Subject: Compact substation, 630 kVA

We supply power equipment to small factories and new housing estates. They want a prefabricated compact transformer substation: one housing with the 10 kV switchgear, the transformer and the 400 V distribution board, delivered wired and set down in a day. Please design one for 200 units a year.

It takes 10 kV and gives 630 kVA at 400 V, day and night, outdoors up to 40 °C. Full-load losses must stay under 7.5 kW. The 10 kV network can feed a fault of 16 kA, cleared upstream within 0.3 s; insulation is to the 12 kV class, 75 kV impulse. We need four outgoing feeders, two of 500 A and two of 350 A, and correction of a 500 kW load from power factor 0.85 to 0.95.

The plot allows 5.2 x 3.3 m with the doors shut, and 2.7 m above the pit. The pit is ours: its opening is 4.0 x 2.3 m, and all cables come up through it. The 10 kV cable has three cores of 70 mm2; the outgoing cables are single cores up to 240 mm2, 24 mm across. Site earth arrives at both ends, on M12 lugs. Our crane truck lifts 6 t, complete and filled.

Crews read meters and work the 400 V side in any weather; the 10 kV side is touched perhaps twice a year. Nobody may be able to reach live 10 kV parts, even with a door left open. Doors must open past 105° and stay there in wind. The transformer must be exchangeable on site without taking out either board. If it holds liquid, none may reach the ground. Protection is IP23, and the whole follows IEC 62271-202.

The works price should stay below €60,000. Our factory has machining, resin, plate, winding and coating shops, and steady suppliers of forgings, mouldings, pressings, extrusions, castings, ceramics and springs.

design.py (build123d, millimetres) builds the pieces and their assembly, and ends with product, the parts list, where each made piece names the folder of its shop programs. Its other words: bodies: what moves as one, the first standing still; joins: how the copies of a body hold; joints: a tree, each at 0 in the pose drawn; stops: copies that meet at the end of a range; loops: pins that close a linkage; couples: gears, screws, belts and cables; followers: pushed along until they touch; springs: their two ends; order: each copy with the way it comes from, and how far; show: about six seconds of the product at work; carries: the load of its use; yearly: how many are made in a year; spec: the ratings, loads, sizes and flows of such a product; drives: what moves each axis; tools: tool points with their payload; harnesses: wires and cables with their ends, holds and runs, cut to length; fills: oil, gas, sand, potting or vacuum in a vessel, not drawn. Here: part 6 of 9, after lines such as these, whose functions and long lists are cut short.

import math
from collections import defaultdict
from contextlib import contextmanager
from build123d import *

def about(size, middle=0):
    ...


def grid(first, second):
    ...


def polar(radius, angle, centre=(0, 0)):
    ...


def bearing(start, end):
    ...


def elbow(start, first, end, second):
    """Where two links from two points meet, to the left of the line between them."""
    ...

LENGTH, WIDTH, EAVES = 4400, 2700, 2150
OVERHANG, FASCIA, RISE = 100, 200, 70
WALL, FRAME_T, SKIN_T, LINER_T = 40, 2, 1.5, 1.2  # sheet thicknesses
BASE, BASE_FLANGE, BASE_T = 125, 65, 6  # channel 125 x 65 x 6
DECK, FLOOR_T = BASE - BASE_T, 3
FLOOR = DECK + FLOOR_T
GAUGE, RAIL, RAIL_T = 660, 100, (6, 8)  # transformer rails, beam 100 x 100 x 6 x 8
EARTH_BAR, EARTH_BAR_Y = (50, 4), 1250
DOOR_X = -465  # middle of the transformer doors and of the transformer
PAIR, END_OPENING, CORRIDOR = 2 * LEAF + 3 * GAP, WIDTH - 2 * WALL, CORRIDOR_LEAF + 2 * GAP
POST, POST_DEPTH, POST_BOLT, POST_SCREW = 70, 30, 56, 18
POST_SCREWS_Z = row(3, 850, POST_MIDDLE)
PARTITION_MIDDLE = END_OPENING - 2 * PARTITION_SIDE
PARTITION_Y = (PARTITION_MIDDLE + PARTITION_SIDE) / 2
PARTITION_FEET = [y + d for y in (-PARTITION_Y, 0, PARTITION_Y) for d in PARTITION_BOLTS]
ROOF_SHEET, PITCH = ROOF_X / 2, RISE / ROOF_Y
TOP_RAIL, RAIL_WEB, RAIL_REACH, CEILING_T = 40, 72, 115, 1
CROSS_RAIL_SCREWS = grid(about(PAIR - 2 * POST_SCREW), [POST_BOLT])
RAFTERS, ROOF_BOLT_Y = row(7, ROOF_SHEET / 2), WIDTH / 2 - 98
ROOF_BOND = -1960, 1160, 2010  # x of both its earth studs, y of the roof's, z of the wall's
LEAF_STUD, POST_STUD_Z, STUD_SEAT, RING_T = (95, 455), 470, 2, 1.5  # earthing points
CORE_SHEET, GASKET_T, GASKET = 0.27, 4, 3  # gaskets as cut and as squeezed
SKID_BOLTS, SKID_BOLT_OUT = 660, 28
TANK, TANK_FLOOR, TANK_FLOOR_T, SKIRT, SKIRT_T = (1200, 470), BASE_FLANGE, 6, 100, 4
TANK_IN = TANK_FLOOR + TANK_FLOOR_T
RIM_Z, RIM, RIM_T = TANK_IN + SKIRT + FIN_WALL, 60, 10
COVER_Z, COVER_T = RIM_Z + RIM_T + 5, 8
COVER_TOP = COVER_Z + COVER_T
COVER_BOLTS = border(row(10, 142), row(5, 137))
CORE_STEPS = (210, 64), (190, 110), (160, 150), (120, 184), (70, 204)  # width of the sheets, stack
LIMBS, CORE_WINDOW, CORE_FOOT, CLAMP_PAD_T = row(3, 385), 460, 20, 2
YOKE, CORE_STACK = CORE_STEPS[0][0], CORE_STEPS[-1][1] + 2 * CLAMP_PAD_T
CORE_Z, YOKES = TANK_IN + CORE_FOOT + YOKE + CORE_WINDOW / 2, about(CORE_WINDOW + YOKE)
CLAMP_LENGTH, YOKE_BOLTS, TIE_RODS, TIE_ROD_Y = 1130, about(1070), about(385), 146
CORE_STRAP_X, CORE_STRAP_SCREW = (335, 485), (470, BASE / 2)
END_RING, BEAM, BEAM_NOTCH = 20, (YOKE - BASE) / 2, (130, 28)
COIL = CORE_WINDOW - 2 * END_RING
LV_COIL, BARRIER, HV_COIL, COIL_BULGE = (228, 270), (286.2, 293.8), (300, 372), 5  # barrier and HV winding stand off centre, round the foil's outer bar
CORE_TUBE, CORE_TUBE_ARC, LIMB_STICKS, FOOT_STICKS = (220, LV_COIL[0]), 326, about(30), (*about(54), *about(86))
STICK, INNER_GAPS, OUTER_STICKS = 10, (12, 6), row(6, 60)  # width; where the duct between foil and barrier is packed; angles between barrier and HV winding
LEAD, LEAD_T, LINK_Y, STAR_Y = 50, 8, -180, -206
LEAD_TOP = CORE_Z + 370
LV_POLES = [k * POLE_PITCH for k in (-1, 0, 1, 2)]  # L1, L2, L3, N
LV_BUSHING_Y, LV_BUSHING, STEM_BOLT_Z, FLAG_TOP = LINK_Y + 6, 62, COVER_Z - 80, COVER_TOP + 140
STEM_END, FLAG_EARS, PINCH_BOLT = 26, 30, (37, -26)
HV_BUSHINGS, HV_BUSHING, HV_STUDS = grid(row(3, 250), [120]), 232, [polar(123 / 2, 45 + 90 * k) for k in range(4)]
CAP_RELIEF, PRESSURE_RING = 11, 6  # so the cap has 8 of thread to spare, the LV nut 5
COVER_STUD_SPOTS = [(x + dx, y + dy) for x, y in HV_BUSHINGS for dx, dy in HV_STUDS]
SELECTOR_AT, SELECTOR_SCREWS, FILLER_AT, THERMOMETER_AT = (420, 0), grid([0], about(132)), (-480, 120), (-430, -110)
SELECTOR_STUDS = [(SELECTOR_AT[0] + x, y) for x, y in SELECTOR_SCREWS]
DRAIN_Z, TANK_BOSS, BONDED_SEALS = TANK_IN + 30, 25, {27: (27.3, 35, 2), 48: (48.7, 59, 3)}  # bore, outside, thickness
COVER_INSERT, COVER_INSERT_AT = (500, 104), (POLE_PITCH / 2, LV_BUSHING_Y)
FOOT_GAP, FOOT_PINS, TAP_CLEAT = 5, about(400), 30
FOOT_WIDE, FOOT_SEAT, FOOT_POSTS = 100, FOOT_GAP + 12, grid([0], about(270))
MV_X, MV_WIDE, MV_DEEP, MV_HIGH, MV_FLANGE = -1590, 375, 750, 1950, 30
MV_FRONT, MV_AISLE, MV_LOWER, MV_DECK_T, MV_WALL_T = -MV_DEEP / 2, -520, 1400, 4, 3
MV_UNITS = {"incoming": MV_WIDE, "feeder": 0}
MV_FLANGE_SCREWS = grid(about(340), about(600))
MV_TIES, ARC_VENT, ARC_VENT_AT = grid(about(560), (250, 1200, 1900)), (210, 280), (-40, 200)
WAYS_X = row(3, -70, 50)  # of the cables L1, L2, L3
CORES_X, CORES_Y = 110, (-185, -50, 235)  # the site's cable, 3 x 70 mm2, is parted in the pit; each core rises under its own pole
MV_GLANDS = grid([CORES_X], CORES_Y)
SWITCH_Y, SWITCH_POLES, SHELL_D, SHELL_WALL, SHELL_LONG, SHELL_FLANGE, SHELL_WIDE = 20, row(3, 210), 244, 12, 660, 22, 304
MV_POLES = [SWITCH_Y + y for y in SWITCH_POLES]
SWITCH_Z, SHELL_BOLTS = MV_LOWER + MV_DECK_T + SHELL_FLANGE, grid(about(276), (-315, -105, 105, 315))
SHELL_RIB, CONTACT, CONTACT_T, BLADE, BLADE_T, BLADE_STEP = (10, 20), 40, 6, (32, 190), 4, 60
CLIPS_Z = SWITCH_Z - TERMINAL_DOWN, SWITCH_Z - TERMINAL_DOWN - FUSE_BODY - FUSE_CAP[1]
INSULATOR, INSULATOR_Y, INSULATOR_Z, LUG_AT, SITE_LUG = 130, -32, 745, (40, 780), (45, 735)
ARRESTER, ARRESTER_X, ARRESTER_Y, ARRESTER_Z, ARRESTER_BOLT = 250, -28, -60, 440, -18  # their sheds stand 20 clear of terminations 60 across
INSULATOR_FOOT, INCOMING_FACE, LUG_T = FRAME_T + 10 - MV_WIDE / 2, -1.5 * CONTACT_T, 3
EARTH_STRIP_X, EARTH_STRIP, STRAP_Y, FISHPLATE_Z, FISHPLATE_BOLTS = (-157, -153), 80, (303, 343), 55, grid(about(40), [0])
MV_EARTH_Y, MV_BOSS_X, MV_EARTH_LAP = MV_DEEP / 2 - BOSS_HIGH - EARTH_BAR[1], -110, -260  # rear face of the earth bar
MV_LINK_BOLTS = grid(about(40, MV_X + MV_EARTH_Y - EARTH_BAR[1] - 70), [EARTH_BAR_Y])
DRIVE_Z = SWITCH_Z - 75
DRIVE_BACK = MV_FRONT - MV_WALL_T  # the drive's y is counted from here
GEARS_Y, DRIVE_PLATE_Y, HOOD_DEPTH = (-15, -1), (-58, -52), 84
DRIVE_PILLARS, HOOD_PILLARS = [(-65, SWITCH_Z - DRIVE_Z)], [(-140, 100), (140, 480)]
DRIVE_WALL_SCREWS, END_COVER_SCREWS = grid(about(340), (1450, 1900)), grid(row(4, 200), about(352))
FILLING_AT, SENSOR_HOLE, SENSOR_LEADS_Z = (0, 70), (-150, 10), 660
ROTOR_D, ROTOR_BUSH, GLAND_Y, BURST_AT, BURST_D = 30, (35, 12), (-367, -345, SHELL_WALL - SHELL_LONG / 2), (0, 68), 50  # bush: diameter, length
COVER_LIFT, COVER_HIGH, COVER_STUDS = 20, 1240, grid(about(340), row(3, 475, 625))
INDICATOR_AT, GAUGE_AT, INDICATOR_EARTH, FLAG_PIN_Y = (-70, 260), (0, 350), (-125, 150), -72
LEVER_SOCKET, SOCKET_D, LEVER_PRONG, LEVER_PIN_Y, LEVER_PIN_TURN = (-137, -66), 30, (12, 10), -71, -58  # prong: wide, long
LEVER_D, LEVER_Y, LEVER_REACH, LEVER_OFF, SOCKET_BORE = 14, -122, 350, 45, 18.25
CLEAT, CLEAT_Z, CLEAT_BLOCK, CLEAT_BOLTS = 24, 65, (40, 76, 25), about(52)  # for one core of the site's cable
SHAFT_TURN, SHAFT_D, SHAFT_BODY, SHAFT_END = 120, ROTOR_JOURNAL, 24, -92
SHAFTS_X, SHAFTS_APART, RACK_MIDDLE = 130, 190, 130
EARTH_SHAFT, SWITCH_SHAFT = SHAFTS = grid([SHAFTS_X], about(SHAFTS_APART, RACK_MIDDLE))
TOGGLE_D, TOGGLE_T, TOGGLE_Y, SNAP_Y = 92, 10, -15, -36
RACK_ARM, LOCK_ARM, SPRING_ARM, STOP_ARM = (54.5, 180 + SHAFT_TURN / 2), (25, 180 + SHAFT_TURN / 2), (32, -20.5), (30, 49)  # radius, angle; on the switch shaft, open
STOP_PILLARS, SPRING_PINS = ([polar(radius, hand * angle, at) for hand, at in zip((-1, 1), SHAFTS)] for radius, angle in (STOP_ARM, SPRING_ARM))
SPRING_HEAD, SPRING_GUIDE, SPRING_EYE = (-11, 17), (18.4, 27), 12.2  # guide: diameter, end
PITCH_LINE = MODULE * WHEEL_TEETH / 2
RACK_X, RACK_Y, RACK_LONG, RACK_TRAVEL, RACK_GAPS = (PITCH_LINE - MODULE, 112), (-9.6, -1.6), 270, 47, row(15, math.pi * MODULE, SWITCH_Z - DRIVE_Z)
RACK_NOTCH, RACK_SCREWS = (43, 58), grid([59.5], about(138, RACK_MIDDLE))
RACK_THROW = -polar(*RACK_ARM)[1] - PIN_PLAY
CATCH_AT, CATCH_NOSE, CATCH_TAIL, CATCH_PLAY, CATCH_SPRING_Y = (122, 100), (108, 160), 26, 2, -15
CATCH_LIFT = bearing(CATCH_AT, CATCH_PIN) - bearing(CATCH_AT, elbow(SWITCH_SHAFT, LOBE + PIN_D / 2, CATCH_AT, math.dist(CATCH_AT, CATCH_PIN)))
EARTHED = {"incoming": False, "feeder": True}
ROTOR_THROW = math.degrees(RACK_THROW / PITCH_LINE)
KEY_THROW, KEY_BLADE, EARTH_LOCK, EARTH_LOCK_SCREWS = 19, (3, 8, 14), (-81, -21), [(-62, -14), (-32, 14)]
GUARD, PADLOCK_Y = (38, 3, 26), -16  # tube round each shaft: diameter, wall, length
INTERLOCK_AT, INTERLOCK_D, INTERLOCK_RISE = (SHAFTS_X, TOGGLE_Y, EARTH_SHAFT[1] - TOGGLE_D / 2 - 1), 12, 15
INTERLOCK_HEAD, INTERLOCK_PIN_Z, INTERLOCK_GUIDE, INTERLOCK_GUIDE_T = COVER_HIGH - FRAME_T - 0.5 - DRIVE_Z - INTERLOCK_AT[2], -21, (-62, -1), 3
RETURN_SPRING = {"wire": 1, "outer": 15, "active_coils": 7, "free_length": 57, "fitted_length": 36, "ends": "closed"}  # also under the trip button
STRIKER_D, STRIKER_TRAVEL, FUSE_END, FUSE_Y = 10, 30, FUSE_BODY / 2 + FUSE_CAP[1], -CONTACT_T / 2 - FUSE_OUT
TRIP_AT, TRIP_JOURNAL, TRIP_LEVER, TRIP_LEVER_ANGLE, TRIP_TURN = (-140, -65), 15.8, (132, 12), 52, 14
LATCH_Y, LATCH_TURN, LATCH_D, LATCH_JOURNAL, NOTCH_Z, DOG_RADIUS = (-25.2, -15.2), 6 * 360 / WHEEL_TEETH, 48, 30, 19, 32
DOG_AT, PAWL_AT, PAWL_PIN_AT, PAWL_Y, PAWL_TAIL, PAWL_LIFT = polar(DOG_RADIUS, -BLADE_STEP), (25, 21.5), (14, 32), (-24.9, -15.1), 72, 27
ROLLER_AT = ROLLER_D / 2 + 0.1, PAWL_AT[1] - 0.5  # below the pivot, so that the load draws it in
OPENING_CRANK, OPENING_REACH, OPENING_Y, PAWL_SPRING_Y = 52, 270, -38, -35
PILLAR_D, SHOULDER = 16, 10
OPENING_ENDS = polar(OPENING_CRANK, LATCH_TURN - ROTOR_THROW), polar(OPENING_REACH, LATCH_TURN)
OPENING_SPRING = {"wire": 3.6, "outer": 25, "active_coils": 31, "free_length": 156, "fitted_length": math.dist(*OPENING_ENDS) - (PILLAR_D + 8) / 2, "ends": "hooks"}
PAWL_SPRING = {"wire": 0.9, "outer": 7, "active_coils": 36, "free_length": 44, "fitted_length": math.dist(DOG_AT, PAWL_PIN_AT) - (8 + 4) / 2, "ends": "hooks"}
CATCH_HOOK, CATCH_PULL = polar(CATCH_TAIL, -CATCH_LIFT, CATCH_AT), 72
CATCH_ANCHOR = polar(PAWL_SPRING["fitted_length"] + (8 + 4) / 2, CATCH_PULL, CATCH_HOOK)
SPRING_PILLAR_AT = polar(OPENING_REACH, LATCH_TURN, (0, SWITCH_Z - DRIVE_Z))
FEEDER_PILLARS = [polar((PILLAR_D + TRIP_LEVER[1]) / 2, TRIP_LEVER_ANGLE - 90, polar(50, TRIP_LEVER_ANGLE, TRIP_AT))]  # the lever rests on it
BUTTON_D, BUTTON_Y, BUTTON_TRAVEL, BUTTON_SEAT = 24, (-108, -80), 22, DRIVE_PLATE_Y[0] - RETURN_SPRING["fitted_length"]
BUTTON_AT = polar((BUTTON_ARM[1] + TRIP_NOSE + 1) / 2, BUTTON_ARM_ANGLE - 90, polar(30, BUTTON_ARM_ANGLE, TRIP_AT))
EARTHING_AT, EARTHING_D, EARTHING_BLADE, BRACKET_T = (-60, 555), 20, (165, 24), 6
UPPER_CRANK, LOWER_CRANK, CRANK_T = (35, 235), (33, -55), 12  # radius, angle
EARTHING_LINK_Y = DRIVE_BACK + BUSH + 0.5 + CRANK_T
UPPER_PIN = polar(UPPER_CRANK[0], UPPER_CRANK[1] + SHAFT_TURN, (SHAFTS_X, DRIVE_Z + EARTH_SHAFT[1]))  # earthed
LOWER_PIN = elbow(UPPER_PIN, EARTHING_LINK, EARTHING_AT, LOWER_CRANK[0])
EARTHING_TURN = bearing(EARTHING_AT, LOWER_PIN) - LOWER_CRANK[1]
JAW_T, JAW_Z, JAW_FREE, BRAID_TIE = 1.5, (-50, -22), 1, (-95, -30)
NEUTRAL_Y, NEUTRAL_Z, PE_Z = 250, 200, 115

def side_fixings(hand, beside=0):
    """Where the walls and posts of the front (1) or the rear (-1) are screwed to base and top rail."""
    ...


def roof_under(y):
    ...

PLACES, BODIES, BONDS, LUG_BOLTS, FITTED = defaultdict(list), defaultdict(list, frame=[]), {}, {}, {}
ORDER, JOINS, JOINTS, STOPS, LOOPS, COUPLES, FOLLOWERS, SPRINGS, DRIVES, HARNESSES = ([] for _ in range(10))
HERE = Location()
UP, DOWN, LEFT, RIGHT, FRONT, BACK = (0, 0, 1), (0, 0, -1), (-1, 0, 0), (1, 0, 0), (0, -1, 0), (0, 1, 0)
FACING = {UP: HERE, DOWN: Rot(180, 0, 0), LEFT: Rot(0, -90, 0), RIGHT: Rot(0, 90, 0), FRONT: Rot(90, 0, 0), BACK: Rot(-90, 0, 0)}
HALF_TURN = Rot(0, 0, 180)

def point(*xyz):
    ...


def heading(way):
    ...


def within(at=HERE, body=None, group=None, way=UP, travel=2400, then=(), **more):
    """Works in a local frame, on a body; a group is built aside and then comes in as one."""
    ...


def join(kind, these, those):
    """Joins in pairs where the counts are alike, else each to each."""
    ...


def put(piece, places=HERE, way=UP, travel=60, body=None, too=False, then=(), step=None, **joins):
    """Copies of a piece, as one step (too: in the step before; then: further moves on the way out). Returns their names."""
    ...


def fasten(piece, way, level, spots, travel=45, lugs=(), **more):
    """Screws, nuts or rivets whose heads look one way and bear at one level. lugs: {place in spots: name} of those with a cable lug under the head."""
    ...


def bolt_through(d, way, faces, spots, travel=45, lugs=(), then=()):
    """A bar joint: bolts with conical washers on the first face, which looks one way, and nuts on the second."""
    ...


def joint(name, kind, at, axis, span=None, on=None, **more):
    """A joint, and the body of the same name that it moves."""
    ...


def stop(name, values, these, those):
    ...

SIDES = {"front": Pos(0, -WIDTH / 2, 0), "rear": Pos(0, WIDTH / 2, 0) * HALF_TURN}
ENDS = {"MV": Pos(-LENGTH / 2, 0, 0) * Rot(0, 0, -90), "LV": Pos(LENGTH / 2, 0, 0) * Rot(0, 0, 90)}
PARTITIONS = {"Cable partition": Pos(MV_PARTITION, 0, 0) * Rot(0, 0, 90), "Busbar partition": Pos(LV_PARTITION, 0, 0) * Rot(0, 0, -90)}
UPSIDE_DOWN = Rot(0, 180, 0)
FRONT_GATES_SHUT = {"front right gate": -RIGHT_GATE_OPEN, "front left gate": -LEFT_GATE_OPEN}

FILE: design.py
def build_partitions():
    for middle, at in PARTITIONS.items():
        with within(at):
            put("Side partition", [Pos(y, 0, 0) for y in about(2 * PARTITION_Y)], UP, 2100)
            put(middle, HERE, UP, 2100)
            fasten("Flange bolt M6x12", UP, FLOOR + SKIN_T, grid(PARTITION_FEET, [0]))
            for way, hand in ((RIGHT, 1), (LEFT, -1)):
                for edge in (-END_OPENING / 2, PARTITION_MIDDLE / 2):
                    fasten("Sheet screw", way, hand * (edge + SKIN_T), grid([0], POST_SCREWS_Z), then=[(0, 80, 0), (0, 0, 2200)])


def build_top_rails():
    rails = [("Side top rail", SIDES["front"], side_fixings(1, POST_SCREW)), ("Side top rail", SIDES["rear"], side_fixings(-1, POST_SCREW))]
    rails += [("Cross top rail", at, CROSS_RAIL_SCREWS) for at in ENDS.values()]
    rails += [("Cross top rail", at * HALF_TURN * Pos(0, -POST_BOLT, 0), CROSS_RAIL_SCREWS) for at in PARTITIONS.values()]
    for piece, at, fixings in rails:
        with within(at):
            put(piece, Pos(0, 0, EAVES))
            fasten("Sheet screw", UP, EAVES + FRAME_T, fixings)


def build_roof():
    """Stitch welded in a jig, sealed, and bolted to the top rails from inside."""
    with within(Pos(0, 0, EAVES), group="roof", travel=300):
        rafters = put("Rafter", [Pos(x, 0, 0) for x in RAFTERS])
        bolts = grid(RAFTERS[::2], about(2 * ROOF_BOLT_Y))
        fasten("Clinch nut M6", UP, TOP_RAIL + CEILING_T + SKIN_T, bolts, 20, press=[name for name in rafters[::2] for _ in SIDES])
        for k, x in enumerate(RAFTERS[::2]):
            sheet = put("Ceiling sheet", Pos(x, 0, TOP_RAIL), DOWN, 30, weld=rafters[max(2 * k - 1, 0):2 * k + 2])
            put("Roof wool", [Pos(at, 0, TOP_RAIL + CEILING_T) for at in about(ROOF_SHEET / 2, x)], UP, 260, glue=sheet)
        LUG_BOLTS["roof"] = fasten("Earth stud", DOWN, TOP_RAIL, [ROOF_BOND[:2]], weld=["Ceiling sheet-1"])[0]
        eaves = [put("Eaves fascia", at * Pos(0, -OVERHANG, 0), way, 120, weld=rafters)[0] for at, way in zip(SIDES.values(), (FRONT, BACK))]
        gables = [put("Gable fascia", at * Pos(0, -OVERHANG, 0), way, 120, weld=eaves) for at, way in zip(ENDS.values(), (LEFT, RIGHT))]
        sheets = [put("Roof sheet", Pos(x, 0, 0), weld=eaves + rafters[max(2 * k - 1, 0):2 * k + 2] + {0: gables[0], 3: gables[1]}.get(k, []))[0] for k, x in enumerate(RAFTERS[::2])]
        caps = [put("Seam cap", Pos(x, 0, 0), weld=sheets[k:k + 2]) for k, x in enumerate(RAFTERS[1::2])]
        for x, y in grid(about(2 * ROOF_SHEET), about(1400)):
            slope = Rot(-math.copysign(math.degrees(math.atan(PITCH)), y), 0, 0)
            put("Roof lug", Pos(x, y, roof_under(y) + 2 * SKIN_T) * slope, weld=caps[0 if x < 0 else -1])
    fasten("Flange bolt M6x12", DOWN, EAVES + TOP_RAIL - FRAME_T, bolts, 20)


TRANSFORMER = Pos(DOOR_X, 0, DECK + RAIL) * Rot(0, 0, 90)


def screw_in_sealed(piece, thread, way, seat, spot, travel=45):
    fasten(f"Bonded seal M{thread}", way, seat, [spot])
    fasten(piece, way, seat + sum(way) * BONDED_SEALS[thread][2], [spot], travel)


def build_tank():
    """Seam welded, oil tight."""
    floor = put("Tank floor", Pos(0, 0, TANK_FLOOR))
    put("Skid", [turn * Pos(GAUGE / 2, 0, 0) for turn in (HERE, HALF_TURN)], DOWN, weld=floor)
    fasten("Foot pin", UP, TANK_IN, grid(about(GAUGE), FOOT_PINS), weld=floor)
    skirts = put("Drain skirt", Pos(0, 0, TANK_IN), weld=floor)
    fasten("Tank boss", LEFT, -TANK[0] / 2 - SKIRT_T, [(0, DRAIN_Z)], weld=skirts)
    skirts = skirts + put("Tank skirt", Pos(0, 0, TANK_IN) * HALF_TURN, weld=floor + skirts)
    walls = []
    for k, turn in enumerate((0, 180, 90, 270)):
        piece, across = ("Long fin wall", TANK[1]) if k < 2 else ("Short fin wall", TANK[0])
        walls += put(piece, Rot(0, 0, turn) * Pos(0, across / 2, TANK_IN + SKIRT), weld=[skirts[k % 2]] + walls[:2] * (k > 1))
    rim = put("Tank rim", Pos(0, 0, RIM_Z), weld=walls)
    stops = [Pos(x, y) for x, y in grid(about(TANK[0] / 2), about(TANK[1] + 12))] + [Pos(x, 0) * Rot(0, 0, 90) for x in about(TANK[0] + 12)]
    put("Gasket stop", [Pos(0, 0, RIM_Z + RIM_T) * at for at in stops], weld=rim)
    screw_in_sealed("Drain valve", 27, LEFT, -TANK[0] / 2 - SKIRT_T - TANK_BOSS, (0, DRAIN_Z))
    put("Tank gasket", Pos(0, 0, RIM_Z + RIM_T))


def clamp_yoke(z):
    for turn, way in ((HERE, BACK), (HALF_TURN, FRONT)):
        with within(turn * Pos(0, CORE_STACK / 2, z - BASE / 2), group=f"clamp {len(PLACES['Yoke clamp']) + 1}", way=way if z < CORE_Z else UP, travel=200):
            clamp = put("Yoke clamp")
            put("Clamp pad", HERE, FRONT, glue=clamp)
            if z > CORE_Z and way == FRONT:
                put("Core earth strap", HERE, FRONT)
                fasten("Bar bolt M10", FRONT, -CLAMP_PAD_T, [CORE_STRAP_SCREW])


def bolt_yoke(z):
    fasten("Bolt M16x240", BACK, CORE_STACK / 2 + BASE_T, grid(YOKE_BOLTS, [z]), 320)
    fasten("Nut M16", FRONT, -CORE_STACK / 2 - BASE_T, grid(YOKE_BOLTS, [z]), 100)


def build_cover():
    cover = put("Tank cover", Pos(0, 0, COVER_Z))
    put("Cover insert", Pos(*COVER_INSERT_AT, COVER_Z), weld=cover)
    put("Core hanger", [turn * Pos(YOKE_BOLTS[1], 0, CORE_Z + YOKES[1]) for turn in (HERE, HALF_TURN)], DOWN, weld=cover)
    fasten("Tank lug", UP, COVER_TOP, grid(about(1140), [0]), weld=cover)
    fasten("Filler pipe", UP, COVER_TOP, [FILLER_AT], weld=cover)
    fasten("Bushing stud", UP, COVER_TOP + 44, COVER_STUD_SPOTS + SELECTOR_STUDS, weld=cover)
    fasten("Tank boss", UP, COVER_TOP, [THERMOMETER_AT], weld=cover)
    fasten("HV bushing gasket", UP, COVER_TOP, HV_BUSHINGS, 60)
    fasten("HV bushing", UP, COVER_TOP, HV_BUSHINGS, 130)
    for turn, out in ((HERE, 110), (HALF_TURN, -110)):
        put("Bushing clamp", [Pos(*at, COVER_TOP + 26) * turn for at in HV_BUSHINGS], UP, 22, then=[(0, out, 0)])
        fasten("Nut M10", UP, COVER_TOP + 32, [(x, y) for x, y in COVER_STUD_SPOTS if (y - HV_BUSHINGS[0][1]) * out > 0], 20, then=[(0, out, 0)])
    put("HV stem", [Pos(*at, COVER_TOP) for at in HV_BUSHINGS], DOWN, 400)
    fasten("HV stem seal", UP, COVER_TOP + HV_BUSHING - GASKET, HV_BUSHINGS, 80)
    fasten("HV cap", UP, COVER_TOP + HV_BUSHING, HV_BUSHINGS, 80)
    FITTED["bushing ends"] = fasten("Cable termination", UP, COVER_TOP + HV_BUSHING + 24, HV_BUSHINGS)
    fasten("Brass nut M12", UP, COVER_TOP + HV_BUSHING + 27, HV_BUSHINGS)
    stems = grid(LV_POLES, [LV_BUSHING_Y])
    fasten("LV bushing gasket", UP, COVER_TOP, stems)
    fasten("LV bushing", UP, COVER_TOP, stems)
    put("LV bushing foot", [Pos(*at, COVER_Z) for at in stems], DOWN)
    rods = put("LV stem", [Pos(*at, COVER_Z) for at in stems], DOWN, 200)
    fasten("LV stem seal", UP, COVER_TOP + LV_BUSHING - GASKET, stems, 90)
    fasten("Pressure ring", UP, COVER_TOP + LV_BUSHING, stems, 90)
    fasten("Brass nut M30", UP, COVER_TOP + LV_BUSHING + PRESSURE_RING, stems, 90)
    fasten("LV flag", UP, FLAG_TOP, stems, 60, clamp=rods)
    for x in LV_POLES:
        with within(Pos(x, LV_BUSHING_Y, FLAG_TOP)):
            fasten("Bolt M10x40", RIGHT, FLAG_EARS / 2, [PINCH_BOLT], then=[(0, 0, 100)])
            fasten("Nut M10", LEFT, -FLAG_EARS / 2, [PINCH_BOLT], 20, then=[(0, 0, 100)])
    fasten("Selector gasket", UP, COVER_TOP, [SELECTOR_AT])
    selector = fasten("Tap selector", UP, COVER_TOP, [SELECTOR_AT], 140)
    knob = put("Tap knob", Pos(*SELECTOR_AT, COVER_TOP), body="tap selector", too=True)
    joint("tap selector", "hinge", (*SELECTOR_AT, COVER_TOP), UP, (-60, 60), holds_by=selector + knob)
    fasten("Nut M10", UP, COVER_TOP + 10, SELECTOR_STUDS)
    screw_in_sealed("Thermometer", 27, UP, COVER_TOP + TANK_BOSS, THERMOMETER_AT, 140)


def build_coil(x):
    """The foil is cold welded to the phase lead, wound, and cold welded to the star lead. Returns the leads."""
    with within(Pos(x, 0, CORE_Z), group=f"coil {LIMBS.index(x) + 1}", travel=700):
        foil = put("LV winding")
        leads = [put(piece, Pos(0, 0, COIL / 2), UP, 450, weld=foil)[0] for piece in ("Star lead", "Phase lead")][::-1]
        put("Lead insulation", HERE, DOWN, 450, glue=leads[:1])
        former = put("Core tube", Rot(0, 0, 90 - CORE_TUBE_ARC / 2), DOWN, 450, glue=foil)
        put("Duct stick 6", [Pos(at, CORE_STEPS[-1][1] / 2 + 3, 0) * Rot(0, 0, 90) for at in LIMB_STICKS], DOWN, 450, glue=former)
        centre = 0, -COIL_BULGE
        put("Duct stick 3", Rot(0, 0, 90) * Pos((LV_COIL[1] + 3) / 2, 0, 0), DOWN, 450, glue=foil)
        for gap in INNER_GAPS:
            angle, under = bearing((0, 0), elbow((0, 0), LV_COIL[1] / 2 + gap, centre, BARRIER[0] / 2 - 0.25)), foil
            for out in range(3, gap, 6):
                under = put("Duct stick 6", [Rot(0, 0, turn) * Pos(LV_COIL[1] / 2 + out, 0, 0) for turn in (angle, 180 - angle)], DOWN, 450, glue=under)
        tubes = put("Barrier tube", Pos(*centre), DOWN, 500)
        put("Duct stick 3", [Pos(*polar((BARRIER[1] + 3) / 2, angle, centre)) * Rot(0, 0, angle) for angle in OUTER_STICKS], DOWN, 450, glue=tubes)
        tubes = tubes + put("HV winding", Pos(*centre), DOWN, 500)
        put("End ring", Pos(0, 0, -CORE_WINDOW / 2), DOWN, glue=foil + tubes)
        put("End ring", Pos(0, 0, COIL / 2), FRONT, 150, then=[(0, 0, 250)], glue=tubes[1:])
    return leads


def build_active_part():
    """Core, coils and leads hang from the cover; they are dried in vacuum before they go into the tank."""
    core = put("Core yoke", Pos(0, 0, CORE_Z + YOKES[0]) * UPSIDE_DOWN)
    limbs = put("Outer limb", [turn * Pos(LIMBS[2], 0, CORE_Z) for turn in (HALF_TURN, HERE)], UP, 250, glue=core)
    limbs += put("Middle limb", Pos(0, 0, CORE_Z), UP, 120, glue=core)
    put("Duct stick 3", [Pos(x + off, 0, TANK_IN + CORE_FOOT - 1.5) * Rot(90, 0, 90) for x, off in grid(about(GAUGE), FOOT_STICKS)], DOWN, glue=core)  # they insulate the yoke from its bearers
    clamp_yoke(CORE_Z + YOKES[0])
    bolt_yoke(CORE_Z + YOKES[0])
    for k, x in enumerate(about(GAUGE), 1):
        with within(Pos(x, 0, TANK_IN)):
            with within(group=f"core bearer {k}", way=DOWN, travel=100):
                bearer = put("Core bearer")
                fasten("Bearer post", UP, FOOT_SEAT, FOOT_POSTS, weld=bearer)
            for _, y in FOOT_POSTS:
                fasten("Bolt M16x35", UP, CORE_FOOT + BEAM + BASE_T, [(0, y)], then=[(0, y, 0)])
    beams = {"Lead beam": HERE, "Pressure beam": HALF_TURN}
    for piece, turn in beams.items():
        put(piece, turn * Pos(0, CORE_STACK / 2, CORE_Z - CORE_WINDOW / 2) * UPSIDE_DOWN)
    leads, star = zip(*map(build_coil, LIMBS))
    put("Core yoke", Pos(0, 0, CORE_Z + YOKES[1]), UP, 250, glue=limbs)  # interleaved, then bonded with core varnish
    for piece, turn in beams.items():
        put(piece, turn * Pos(0, CORE_STACK / 2, CORE_Z + CORE_WINDOW / 2), UP, 250)
    clamp_yoke(CORE_Z + YOKES[1])
    rods, grip = grid(TIE_RODS, about(2 * TIE_ROD_Y)), CORE_WINDOW / 2 + BEAM + BASE_T
    fasten("Tie rod", UP, CORE_Z + 295, rods, 750)
    fasten("Nut M12", UP, CORE_Z + grip, rods, 30)
    fasten("Nut M12", DOWN, CORE_Z - grip, rods, 30)
    put("Tap cleat", Pos(0, CORE_STACK / 2, CORE_Z + YOKES[1] + BASE / 2), glue=["Yoke clamp-3"])
    for piece, x, turn, lead in zip(("Outer stem link", "Middle stem link", "Outer stem link"), LV_POLES, (HALF_TURN, HERE, HERE), leads):
        put(piece, Pos(x, LINK_Y - LEAD_T / 2, STEM_BOLT_Z) * turn, UP, 150, solder=[lead])  # silver brazed
    bar = put("Star bar", Pos(0, STAR_Y - LEAD_T, LEAD_TOP), FRONT, solder=star)
    put("Neutral stem link", Pos(LV_POLES[3], 0, STEM_BOLT_Z), UP, 150, solder=bar)
    with within(group="tank cover", travel=400):
        build_cover()
    bolt_yoke(CORE_Z + YOKES[1])
    fasten("Bar bolt M12", FRONT, LINK_Y - LEAD_T, grid(LV_POLES, [STEM_BOLT_Z]), 120)


def build_transformer():
    with within(TRANSFORMER):
        with within(group="transformer"):
            build_tank()
            with within(group="active part", travel=1100):
                build_active_part()
            fasten("Bar bolt M10", UP, COVER_TOP, COVER_BOLTS, then=[(0, -70, 0), (0, 0, 300)])
            screw_in_sealed("Relief valve", 48, UP, COVER_TOP + 160, FILLER_AT)
        for x in about(GAUGE + 2 * SKID_BOLT_OUT):
            fasten("Bolt M16x35", UP, BASE_T, grid([x], about(SKID_BOLTS)), 110, {0: "tank"} if x > 0 else ())
            fasten("Nut M16", DOWN, -8, grid([x], about(SKID_BOLTS)), 30, then=[(math.copysign(450, x), 0, 0)])


MV_BOARD = Pos(MV_X, 0, FLOOR) * Rot(0, 0, -90)
ALONG_THE_AISLE = [(-800, 0, 0), (0, 0, 2200)]


def build_load_switch(unit):
    """The contacts are cast into the shells, which are bonded gas tight and filled with SF6."""
    poles = [Pos(0, y, 0) for y in SWITCH_POLES]
    lower = put("Lower switch shell", UPSIDE_DOWN)
    put("Cable contact", poles, UP, 320, overmould=lower)
    with within(Rot(0, BLADE_STEP + ROTOR_THROW * EARTHED[unit], 0), unit + " blades", group=unit + " rotor", travel=150):
        rotor = put("Switch rotor")
        put("Switch blade", [at * turn * Pos(0, CONTACT_T / 2, 0) for at in poles for turn in (HALF_TURN, HERE)], UP, 150, overmould=rotor)
        shaft = put("Rotor shaft", Pos(0, DRIVE_BACK - SWITCH_Y, 0), FRONT, 80, overmould=rotor)
        bearings = put("Rotor bush", Pos(0, -GLAND_Y[2], 0), BACK, body="frame") + put("Rotor gland", HERE, FRONT, 170, "frame")
        for y in about(4, GLAND_Y[0] + ROTOR_BUSH[1] + 4)[::-1]:
            fasten("Rotor seal", FRONT, y, [(0, 0)], 170, body="frame")
        put("Rotor bush", Pos(0, GLAND_Y[0], 0), FRONT, 170, "frame", press=bearings[1:])
    with within(group=unit + " earth contacts", travel=100):
        strip = put("Switch earth strip")
        earths = put("Earth contact", poles, RIGHT, solder=strip)
    with within(group=unit + " upper shell", travel=150):
        upper = put("Upper switch shell", glue=lower + earths + bearings)
        put("Busbar contact", poles, UP, 150, overmould=upper)
        fasten("Filling valve", FRONT, -SHELL_LONG / 2, [FILLING_AT], overmould=upper)
        fasten("Bursting disc", BACK, SHELL_LONG / 2, [BURST_AT], overmould=upper)
    join("glue", lower, bearings)
    return shaft


def swivelled(spot, y, angle):
    """In the plane of a drive, with x turned anticlockwise as seen from the front."""
    return Pos(spot[0], y, spot[1]) * Rot(0, -angle, 0)


def unearthed(unit):
    return {"earth lock": -KEY_THROW, unit + " earth": -SHAFT_TURN} if EARTHED[unit] else {unit + " earth": 0}


def closed(unit):
    return {**unearthed(unit), unit + " switch": SHAFT_TURN}


def hook_spring(piece, sizes, y, pin, angle, bodies, pin_d=8):
    """A tension spring from a pin on the first body, at an angle, to the second."""
    ends = [polar(pin_d / 2 + reach, angle, pin) for reach in (0, sizes["fitted_length"])]
    spring = put(piece, swivelled(ends[0], y, angle) * FACING[RIGHT], FRONT, body=bodies[1])
    SPRINGS.append({"copy": spring[0], **{end: [body, point(x, y, z)] for end, body, (x, z) in zip(("from", "to"), bodies, ends)}})


def build_latch():
    """The feeder's wheel, which a pawl couples to the rotor. The origin is on the rotor's shaft."""
    with within(Rot(0, ROTOR_THROW - LATCH_TURN, 0), "feeder wheel", group="feeder latch", way=FRONT, travel=100):
        wheel = put("Latch wheel")
        dog = fasten("Neck pin 8x36", FRONT, PAWL_SPRING_Y, [DOG_AT], press=wheel)
        hub = put("Latch hub", HERE, FRONT, body="feeder blades")
        fasten("Neck pin 8x26", FRONT, OPENING_Y, [(OPENING_CRANK, 0)], body="feeder blades", press=hub)
        with within(body="trip pawl", group="trip pawl", way=FRONT, travel=60):
            pawl = put("Trip pawl")
            cheek = put("Pawl cheek", swivelled(ROLLER_AT, PAWL_Y[0], bearing(ROLLER_AT, PAWL_PIN_AT)), FRONT, solder=pawl)
            roller = fasten("Latch roller", BACK, PAWL_Y[0], [ROLLER_AT])
            fasten("Neck pin 4x16", FRONT, PAWL_SPRING_Y, [PAWL_PIN_AT], press=cheek)
        fasten("Shoulder screw", FRONT, GEARS_Y[0], [PAWL_AT])
        hook_spring("Pawl spring", PAWL_SPRING, PAWL_SPRING_Y, DOG_AT, bearing(DOG_AT, PAWL_PIN_AT), ("feeder wheel", "trip pawl"))
        joint("feeder wheel", "hinge", (0, 0, 0), BACK, on="frame")
        joint("trip pawl", "hinge", (PAWL_AT[0], sum(PAWL_Y) / 2, PAWL_AT[1]), BACK, (0, PAWL_LIFT))
        joint("feeder blades", "hinge", (0, 0, 0), BACK, (0, BLADE_STEP), after={**closed("feeder"), "striker L1": STRIKER_TRAVEL}, holds_by=roller + hub)
    stop("feeder blades", (0, BLADE_STEP), hub, dog)
    FOLLOWERS.append({"joint": "trip pawl", "between": pawl + ["Trip lever-1"], "toward": -1})
    put("Hub spacer", HERE, FRONT, 100, "feeder blades")
    hook_spring("Opening spring", OPENING_SPRING, OPENING_Y, OPENING_ENDS[0], bearing(*OPENING_ENDS), ("feeder blades", "frame"))
    return wheel


def fit_trip_lever(strikers):
    with within(swivelled(TRIP_AT, sum(PAWL_Y) / 2, TRIP_LEVER_ANGLE)):
        arm_copy = put("Trip lever", HERE, FRONT, body="trip shaft")
        put("Cross pin 4x28", HERE, UP, 35, "trip shaft", press=arm_copy + ["Trip shaft-1"])
        joint("trip shaft", "hinge", (0, 0, 0), FRONT, (0, TRIP_TURN))
    FOLLOWERS.append({"joint": "trip shaft", "between": ["Trip shaft-1", *strikers, "Trip rod-1"], "toward": -1})


def fit_trip_button(trip_rod, plate):
    """The origin is on the trip rod."""
    spring = fasten("Return spring", FRONT, DRIVE_PLATE_Y[0], [(0, 0)], 60)
    button = put("Trip button", HERE, FRONT, body="trip button", press=trip_rod)
    joint("trip button", "slide", (0, BUTTON_Y[0], 0), BACK, (0, BUTTON_TRAVEL), after=closed("feeder"))
    stop("trip button", [0], trip_rod, plate)
    stop("trip button", [BUTTON_TRAVEL], button, plate)
    SPRINGS.append({"copy": spring[0], "from": ["frame", point(0, DRIVE_PLATE_Y[0], 0)], "to": ["trip button", point(0, BUTTON_SEAT, 0)]})


def build_earthing_switch(side):
    """The blades are silver brazed on the shaft, with one of its brackets in front of them and the other between the last two."""
    x, z = EARTHING_AT
    blades, crank_y = [y + INSULATOR_Y for y in MV_POLES], EARTHING_LINK_Y + SHOULDER + CRANK_T / 2
    with within(Pos(x, 0, z), "earthing switch", group="earthing switch", way=RIGHT, travel=40, then=[(0, -700, 0)]):
        shaft = put("Earthing shaft", Rot(0, -EARTHING_TURN, 0))
        put("Earthing blade", [swivelled((0, 0), y, EARTHING_TURN) for y in blades[:2]], BACK, 500, solder=shaft)
        for y, way in ((crank_y + (CRANK_T + BRACKET_T + 1) / 2, FRONT), (blades[2] - (CONTACT_T + BRACKET_T + 1) / 2, BACK)):
            put("Earthing bracket", Pos(0, y, 0), way, body="frame", weld=side)
        put("Earthing blade", swivelled((0, 0), blades[2], EARTHING_TURN), BACK, solder=shaft)
        put("Lower crank", swivelled((0, 0), crank_y, LOWER_CRANK[1] + EARTHING_TURN), FRONT, weld=shaft)
    joint("earthing switch", "hinge", (x, 0, z), FRONT)

def link_earthing_switch(shaft):
    upper, lower, middle, body = UPPER_PIN, LOWER_PIN, EARTHING_LINK_Y + SHOULDER / 2, "feeder earth"
    out = [(-60, 0, -200), (0, -100, 0)]
    at = swivelled((SHAFTS_X, DRIVE_Z + EARTH_SHAFT[1]), EARTHING_LINK_Y - CRANK_T / 2, UPPER_CRANK[1] + SHAFT_TURN)
    crank = put("Upper crank", at, BACK, 20, body, then=out)
    x, z = polar(1, UPPER_CRANK[1] + SHAFT_TURN - 90)
    put("Cross pin 5x30", at * Pos(0, 0, -2.5), (x, 0, z), 35, body, then=[(0, 20, 0), *out], press=crank + shaft)
    with within(body="earthing link"):
        put("Earthing link", swivelled(upper, middle, bearing(upper, lower)), (-0.5, 0, -1), 70, then=[(0, 0, -100), (0, -100, 0)])
    fasten("Shoulder screw", BACK, EARTHING_LINK_Y, [upper], 25, body=body, then=[(-80, 0, -20), *out])
    fasten("Shoulder screw", FRONT, EARTHING_LINK_Y + SHOULDER, [lower], body="earthing switch")
    joint("earthing link", "hinge", (upper[0], middle, upper[1]), BACK, on=body)
    LOOPS.append({"between": ["earthing link", "earthing switch"], "at": point(lower[0], middle, lower[1]), "axis": heading(BACK)})


def fit_rack_catch(wall, rack):
    """It rides on the lobe of the switch's crank, then on the rack's edge until the notch comes."""
    name, (x, z) = "rack catch", CATCH_AT
    fasten("Washer M8", FRONT, 0, [CATCH_AT])
    with within(swivelled(CATCH_AT, 0, -CATCH_LIFT) * Pos(-x, 0, -z), name, group=name, way=FRONT, travel=100):
        catch = put("Rack catch")
        fasten("Neck pin 4x16", FRONT, CATCH_SPRING_Y, [(x + CATCH_TAIL, z)], press=catch)
    fasten("Shoulder screw", FRONT, 0, [CATCH_AT])
    fasten("Nut M6", BACK, MV_WALL_T, [CATCH_AT])
    fasten("Neck pin 8x26", FRONT, CATCH_SPRING_Y, [CATCH_ANCHOR], press=wall)
    hook_spring("Pawl spring", PAWL_SPRING, CATCH_SPRING_Y, CATCH_HOOK, CATCH_PULL, (name, "frame"), 4)
    joint(name, "hinge", (x, sum(RACK_Y) / 2, z), BACK, (-CATCH_LIFT - 0.5, 0.5))
    FOLLOWERS.append({"joint": name, "between": catch + rack + ["Toggle crank-4"], "toward": -1})


def build_drive_wall(unit):
    """The wall with its pillars and bushes, the rack and the cover's interlock bolt. Returns stop pillars, rack and the bolt's screw."""
    feeder, slide, lock = unit == "feeder", unit + " rack", unit + " interlock"
    wall = put("Feeder drive wall" if feeder else "Drive wall")
    pillars = fasten("Drive pillar", FRONT, 0, STOP_PILLARS + (FEEDER_PILLARS if feeder else DRIVE_PILLARS), weld=wall)
    if feeder:
        fasten("Spring pillar", FRONT, 0, [SPRING_PILLAR_AT], weld=wall)
    fasten("Hood pillar", FRONT, 0, HOOD_PILLARS, weld=wall)
    LUG_BOLTS[unit + " indicator"] = fasten("Earth stud", FRONT, 0, [INDICATOR_EARTH], weld=wall)[0]
    with within(Pos(*INTERLOCK_AT)):
        seat = INTERLOCK_GUIDE[0] + INTERLOCK_GUIDE_T
        put("Interlock guide", HERE, FRONT, weld=wall)
        spring = put("Return spring", Pos(0, 0, seat), FRONT)
        bolt = put("Interlock bolt", HERE, DOWN, 120, lock)
        fasten("Cross pin 4x28", RIGHT, 0, [(0, INTERLOCK_PIN_Z)], body=lock, press=bolt)
        neck = fasten("Shoulder screw", DOWN, INTERLOCK_HEAD + SHOULDER, [(0, 0)], body=lock)
        joint(lock, "slide", (0, 0, 0), UP, (0, INTERLOCK_RISE))
        SPRINGS.append({"copy": spring[0], "from": ["frame", point(0, 0, seat)], "to": [lock, point(0, 0, seat + RETURN_SPRING["fitted_length"])]})
    put("Shaft bush", [Pos(x, 0, z) for x, z in SHAFTS], BACK, press=wall)
    fasten("Washer M8", FRONT, 0, RACK_SCREWS)
    down = RACK_THROW * EARTHED[unit]
    rack = put("Drive rack", Pos(0, 0, -down), FRONT, 100, slide)
    fasten("Shoulder screw", FRONT, 0, RACK_SCREWS)
    fasten("Nut M6", BACK, MV_WALL_T, RACK_SCREWS)
    joint(slide, "slide", (RACK_SCREWS[0][0], sum(RACK_Y) / 2, RACK_MIDDLE), UP, about(2 * RACK_TRAVEL, down))
    if feeder:
        fit_rack_catch(wall, rack)
    return pillars[:2], rack, neck


def build_toggle(name, after, turn, at, hand, pillar):
    """An operating shaft with its crank; hand 1 turns clockwise. Returns the shaft and the pin that drives the rack."""
    with within(swivelled(at, 0, turn), name, group=name + " shaft", way=FRONT, travel=100):
        shaft = put("Feeder shaft" if name == "feeder earth" else "Operating shaft", Rot(0, -LEVER_PIN_TURN, 0))
        crank = put("Toggle crank", Pos(0, TOGGLE_Y, 0) * FACING[0, 0, hand], BACK, weld=shaft)
        face = TOGGLE_Y - TOGGLE_T / 2
        pins = [fasten(piece, FRONT, y, [polar(radius, hand * angle)], press=crank)
                for piece, y, (radius, angle) in (("Rack pin", face + 9, RACK_ARM), ("Rack pin", face + 9, LOCK_ARM), ("Crank pin", face - 10, SPRING_ARM))]
    joint(name, "hinge", (at[0], TOGGLE_Y, at[1]), (0, hand, 0), (-turn, SHAFT_TURN - turn), after=after)
    stop(name, (-turn, SHAFT_TURN - turn), crank, [pillar])
    return shaft, pins[0]


def fit_snap_spring(unit):
    """Round its damper, between the two crank pins."""
    low = polar(SPRING_ARM[0], SHAFT_TURN * EARTHED[unit] - SPRING_ARM[1], EARTH_SHAFT)
    sleeve, stem, long = unit + " damper case", unit + " damper rod", math.dist(low, SPRING_PINS[1])
    with within(swivelled(low, SNAP_Y, bearing(low, SPRING_PINS[1]) - 90), group=unit + " spring", way=FRONT, travel=100):
        put("Damper case", Pos(0, 0, SPRING_GUIDE[1]), body=sleeve)
        put("Damper rod", Pos(0, 0, long - SPRING_GUIDE[1]) * UPSIDE_DOWN, body=stem, too=True)
        put("Spring eye", HERE, DOWN, 20, sleeve)
        spring = put("Snap spring", Pos(0, 0, SPRING_HEAD[1]), UP, 150, sleeve)
        put("Spring eye", Pos(0, 0, long) * UPSIDE_DOWN, UP, 40, stem)
        joint(stem, "hinge", (0, 0, long), BACK, on=unit + " switch")
        joint(sleeve, "slide", (0, 0, 0), UP, (-0.5, 19), on=stem)
        LOOPS.append({"between": [sleeve, unit + " earth"], "at": point(0, 0, 0), "axis": heading(BACK)})
        SPRINGS.append({"copy": spring[0], "from": [sleeve, point(0, 0, SPRING_HEAD[1])], "to": [stem, point(0, 0, long - SPRING_HEAD[1])]})


def fit_earth_lock():
    """Its bolt passes through the guard into the earth shaft. The key comes back only from gates that are shut and bolted."""
    with within(Pos(SHAFTS_X, -HOOD_DEPTH, EARTH_SHAFT[1])):
        case = put("Earth lock", HERE, LEFT, 25, then=[(0, -60, 0)])
        bolt = put("Earth lock bolt", body="earth lock", too=True)
        fasten("Sheet screw", FRONT, -4, EARTH_LOCK_SCREWS)
        joint("earth lock", "slide", (0, PADLOCK_Y, 0), RIGHT, (-KEY_THROW, 0), holds_by=case + bolt, after={**FRONT_GATES_SHUT, "front gate lock": KEY_THROW})
        stop("earth lock", (-KEY_THROW, 0), bolt, case)


def build_drive(unit, rotor_shaft, pillars, rack):
    """The upper shaft closes the switch clockwise, the lower one earths the cable anticlockwise; each opens it on its way back."""
    blades, up, feeder = unit + " blades", Pos(0, 0, SWITCH_Z - DRIVE_Z), unit == "feeder"
    turned = "feeder wheel" if feeder else blades
    with within(up):
        if feeder:
            wheel = build_latch()
        else:
            wheel = put("Rotor wheel", HERE, FRONT, 100, blades)
            put("Wheel spacer", HERE, FRONT, 100, blades)
            joint(blades, "hinge", (0, 0, 0), BACK)
    COUPLES.append({"follows": unit + " rack", "drive": turned, "ratio": -math.radians(PITCH_LINE), "between": rack + wheel})
    names = unit + " earth", unit + " switch"
    turns, first = (SHAFT_TURN * EARTHED[unit], 0), ({names[1]: 0, **({"earth lock": -KEY_THROW} if feeder else {})}, unearthed(unit))
    shafts, pins = zip(*map(build_toggle, names, first, turns, SHAFTS, (-1, 1), pillars))
    FOLLOWERS.extend({"joint": turned, "between": rack + pin, "pushed": True} for pin in pins)
    fit_snap_spring(unit)
    button_at = swivelled(BUTTON_AT, 0, 0)
    if feeder:
        trip_rod = put("Trip rod", button_at, FRONT, 100, "trip button")
    with within(group=unit + " drive plate", way=FRONT, travel=60):
        plate = put("Feeder drive plate" if feeder else "Drive plate")
        put("Shaft bush", [Pos(x, DRIVE_PLATE_Y[0], z) for x, z in SHAFTS], FRONT, press=plate)
        put("Shaft bush", up * Pos(0, DRIVE_PLATE_Y[0], 0), FRONT, press=plate)
    fasten("Bolt M6x16", FRONT, DRIVE_PLATE_Y[0], STOP_PILLARS + ([*FEEDER_PILLARS, SPRING_PILLAR_AT] if feeder else DRIVE_PILLARS))
    for name, at, shaft, turn in zip(names, SHAFTS, shafts, turns):
        x, z = polar(1, LEVER_PIN_TURN + turn + 90)
        put("Cross pin 5x30", swivelled(at, LEVER_PIN_Y, LEVER_PIN_TURN + turn), (x, 0, z), 35, name, press=shaft)
    with within(up * Rot(0, BLADE_STEP + ROTOR_THROW * EARTHED[unit], 0), blades):
        flag = put("Position indicator", HERE, FRONT)
        put("Cross pin 4x28", Pos(0, FLAG_PIN_Y, 0), UP, 50, press=flag + rotor_shaft)
    if feeder:
        with within(button_at):
            fit_trip_button(trip_rod, plate)
    with within(group=unit + " hood", way=FRONT, travel=120):
        hood = put("Feeder drive hood" if feeder else "Drive hood")
        put("Socket guard", [Pos(x, -HOOD_DEPTH, z) for x, z in SHAFTS], FRONT, weld=hood)
    fasten("Flange bolt M6x12", FRONT, -HOOD_DEPTH, HOOD_PILLARS)
    if feeder:
        fit_earth_lock()
    for piece, (x, z) in (("Voltage indicator", INDICATOR_AT), ("Gas gauge", GAUGE_AT)):
        put(piece, Pos(x, -HOOD_DEPTH, z), FRONT, 80, snap=hood)


def hang_cover(unit, sides, neck):
    """Goes on and comes off with the switch earthed: lifted to its keyholes, it slides forward off the interlock bolt."""
    name, lock = unit + " cover", unit + " interlock"
    with within(Pos(0, DRIVE_BACK, 0), name, group=name, travel=COVER_LIFT - 3.5, then=[(0, -60, 0), *ALONG_THE_AISLE]):
        cover = put("Cable cover")
        studs = fasten("Cover stud", BACK, FRAME_T - 25, COVER_STUDS, weld=cover)
        put("Cover window", Pos(0, FRAME_T - 25, 950), BACK, glue=cover)
    joint(name, "slide", (0, DRIVE_BACK, 600), UP, (0, COVER_LIFT), after={unit + " switch": 0, unit + " earth": 0 if EARTHED[unit] else SHAFT_TURN}, lifts_off=True)
    stop(name, (0, COVER_LIFT), studs, sides[1:])
    FOLLOWERS.append({"joint": lock, "between": neck + cover, "toward": 1})


def fit_operating_lever():
    """One lever serves both switches."""
    with within(body="operating lever", group="operating lever", way=FRONT, travel=LEVER_OFF, then=[(0, 0, 1200)]):
        socket = put("Lever socket")
        put("Lever bar", Pos(0, LEVER_Y, 0), DOWN, weld=socket)
    joint("operating lever", "slide", (0, LEVER_SOCKET[1], 0), FRONT, (0, LEVER_OFF), on="feeder switch", comes_out=True)


def build_mv_frame(unit):
    """Spot welded, as is the upper unit. An arc below the deck blows the floor flap down, into the cable pit."""
    bottom = put("MV gland plate" if unit == "incoming" else "MV bottom plate")
    put("Relief flap", Pos(*ARC_VENT_AT, 0), DOWN, weld=bottom)
    sides = [put("MV lower side", turn, way, weld=bottom)[0] for turn, way in ((HERE, RIGHT), (HALF_TURN, LEFT))]
    fasten("Insulator rail", RIGHT, INSULATOR_FOOT - 10, [(SWITCH_Y + INSULATOR_Y, INSULATOR_Z)], weld=sides[1:])
    back = put(unit.capitalize() + " back", Pos(0, MV_DEEP / 2, 0), BACK, weld=sides)
    fasten("Earth boss", FRONT, MV_DEEP / 2, [(MV_BOSS_X, PE_Z)], weld=back)
    put("Switch earth strap", HERE, UP, 1400)
    put("Switch deck", Pos(0, 0, MV_LOWER), UP, 120, weld=sides)
    if unit == "incoming":
        brackets = put("Arrester bracket", [Pos(0, y, ARRESTER_Z - 10) for y in about(480, SWITCH_Y + ARRESTER_Y)], RIGHT, 40, then=[(0, -700, 0)], weld=sides[1:])
        fasten("Insulator rail", UP, ARRESTER_Z - 10, [(ARRESTER_X, SWITCH_Y + ARRESTER_Y)], weld=brackets)
        with within(Pos(CORES_X + CLEAT / 2, 0, CLEAT_Z)):
            put("Cleat bracket", HERE, LEFT, 40, then=[(0, -700, 0)], weld=sides[:1])
            put("Cable cleat", [Pos(0, y, 0) for y in CORES_Y], LEFT)
            fasten("Bolt M8x50", LEFT, -CLEAT_BLOCK[0], [(y + off, 0) for y, off in grid(CORES_Y, CLEAT_BOLTS)], 80)
        fasten("Entry grommet", UP, 0, MV_GLANDS, 15, then=[(0, -700, 0)], snap=bottom)
    return sides


def build_mv_cubicle(unit):
    """Returns its sides and the screw of its interlock bolt."""
    incoming = unit == "incoming"
    face, rear = INCOMING_FACE if incoming else -CONTACT_T / 2, CONTACT_T / 2
    sides = build_mv_frame(unit)
    posts = [y + INSULATOR_Y for y in MV_POLES]
    if incoming:
        fasten("Surge arrester", UP, ARRESTER_Z, [(ARRESTER_X, y + ARRESTER_Y) for y in MV_POLES])
    else:
        build_earthing_switch(sides[1:])
        put("Trip shaft", Pos(TRIP_AT[0], 0, DRIVE_Z + TRIP_AT[1]), FRONT, 800, "trip shaft")
    fasten("Post insulator", RIGHT, INSULATOR_FOOT, grid(posts, [INSULATOR_Z]), 15, then=[(0, 0, 100), (60, 0, 0)])
    put("Incoming terminal" if incoming else "Cable terminal", [Pos(0, y, INSULATOR_Z) for y in MV_POLES], RIGHT)
    seat, strikers = INSULATOR_FOOT + INSULATOR + CONTACT_T, []
    if not incoming:
        put("Earthing jaw", [Pos(seat, y, INSULATOR_Z) for y in posts], UP, then=[(130, 0, 0)])
    fasten("Bar bolt M10", RIGHT, seat + JAW_T * (not incoming), grid(posts, [INSULATOR_Z]), 130)
    with within(Pos(0, SWITCH_Y, SWITCH_Z)):
        with within(group=unit + " load switch", travel=350):
            shaft = build_load_switch(unit)
        fasten("Bolt M8x50", UP, SHELL_FLANGE, SHELL_BOLTS, 70)
    past_poles = [(95, 0, 0), (0, -700, 0)]
    for y in MV_POLES[::-1]:
        if incoming:
            bolt_through(10, FRONT, (y + face, y + rear), [(0, CLIPS_Z[0])], then=past_poles)
            put("Arrester link", Pos(0, y, ARRESTER_Z + ARRESTER), RIGHT, 110, then=[(0, -700, 0)])
            fasten("Bar bolt M10", UP, ARRESTER_Z + ARRESTER + 3, [(ARRESTER_X, y + ARRESTER_Y)], 25, then=[(-ARRESTER_X, 0, 0), *past_poles])
            bolt_through(10, FRONT, (y + face - 3, y - rear), [(ARRESTER_BOLT, SITE_LUG[1])], then=past_poles)
            bolt_through(10, FRONT, (y + face, y - rear), [SITE_LUG], then=past_poles)
        else:
            FITTED["fuse end", y] = put("Cable termination", Pos(LUG_AT[0], y + rear, LUG_AT[1]) * FACING[BACK], BACK, 15, then=[(0, 0, 20), (60, 0, 0), (0, -700, 0)])
            bolt_through(12, FRONT, (y + face, y + rear + LUG_T), [LUG_AT], then=past_poles)
            clips = put("Fuse clip", [Pos(0, y + FUSE_Y, z) for z in CLIPS_Z], FRONT, 20, then=past_poles)
            bolt_through(10, FRONT, (y + face - 3, y + rear), grid([0], CLIPS_Z), 85, then=past_poles)
            with within(Pos(0, y + FUSE_Y, sum(CLIPS_Z) / 2)):
                name = f"striker L{MV_POLES.index(y) + 1}"
                fuse = put("HV fuse", HERE, FRONT, 60, then=[(-80, 0, 0), (0, -700, 0)], snap=clips)
                strikers = put("Fuse striker", body=name, too=True) + strikers
                joint(name, "slide", (0, 0, FUSE_END), UP, (0, STRIKER_TRAVEL), holds_by=fuse + strikers[:1], after=closed("feeder"))
                stop(name, (0, STRIKER_TRAVEL), strikers, fuse)
    with within(group=unit + " upper unit", travel=350):
        uppers = put("MV upper side", [HERE, HALF_TURN])
        put("MV upper back", Pos(0, MV_DEEP / 2, MV_LOWER + MV_DECK_T), BACK, weld=uppers)
    for spots in (MV_FLANGE_SCREWS[:2], MV_FLANGE_SCREWS[2:]):
        fasten("Flange bolt M6x12", UP, MV_LOWER + MV_DECK_T + FRAME_T, spots, 120, then=[(math.copysign(35, -spots[0][0]), 0, 0), (0, 0, 600)])
    with within(Pos(0, STRAP_Y[0], SWITCH_Z + FISHPLATE_Z)):
        put("Earth fishplate", HERE, UP, 600)
        fasten("Bar bolt M10", RIGHT, EARTH_STRIP_X[1] + EARTH_BAR[1], FISHPLATE_BOLTS, 23, then=[(0, 0, 600)])
        fasten("Nut M10", LEFT, EARTH_STRIP_X[0], FISHPLATE_BOLTS, 16, then=[(0, 0, 80), (-60, 0, 0)])
    drive = Pos(0, DRIVE_BACK, DRIVE_Z)
    with within(drive, group=unit + " drive wall", way=FRONT, travel=120):
        pillars, rack, neck = build_drive_wall(unit)
    fasten("Sheet screw", FRONT, DRIVE_BACK, DRIVE_WALL_SCREWS)
    with within(drive):
        if not incoming:
            fit_trip_lever(strikers)
        build_drive(unit, shaft, pillars, rack)
    if not incoming:
        link_earthing_switch(["Feeder shaft-1"])
    return sides, neck


def earth_mv_board():
    """One copper bar takes both switches' earth straps, both frames and the cable screens to the main earth bar."""
    t, out = EARTH_BAR[1], MV_EARTH_Y - MV_AISLE
    put("MV earth bar", Pos(0, MV_EARTH_Y, PE_Z), LEFT, 700, then=[(0, -100, 0), (0, 0, 2200)])
    fasten("Bar bolt M12", FRONT, MV_EARTH_Y - t, [(x + MV_BOSS_X, PE_Z) for x in MV_UNITS.values()], out)
    LUG_BOLTS["screens"] = fasten("Bar bolt M10", FRONT, MV_EARTH_Y - t - RING_T, grid(WAYS_X, [PE_Z]), out)
    fasten("Nut M10", BACK, MV_EARTH_Y, grid(WAYS_X, [PE_Z]), 17.5, then=[(0, 0, 60), (0, -out - 20, 0)])
    put("PE link", Pos(-EARTH_BAR_Y, MV_EARTH_Y - t, t) * Rot(0, 0, -90))
    bolt_through(12, UP, (2 * t, -FLOOR_T), [(-y, x - MV_X) for x, y in MV_LINK_BOLTS])
    put("MV earth tie", Pos(0, MV_EARTH_Y - t, PE_Z), UP, 2200)
    bolt_through(12, FRONT, (MV_EARTH_Y - 2 * t, MV_EARTH_Y), grid((MV_EARTH_LAP, -EARTH_BAR_Y), [PE_Z]), then=[(0, 0, 300)])
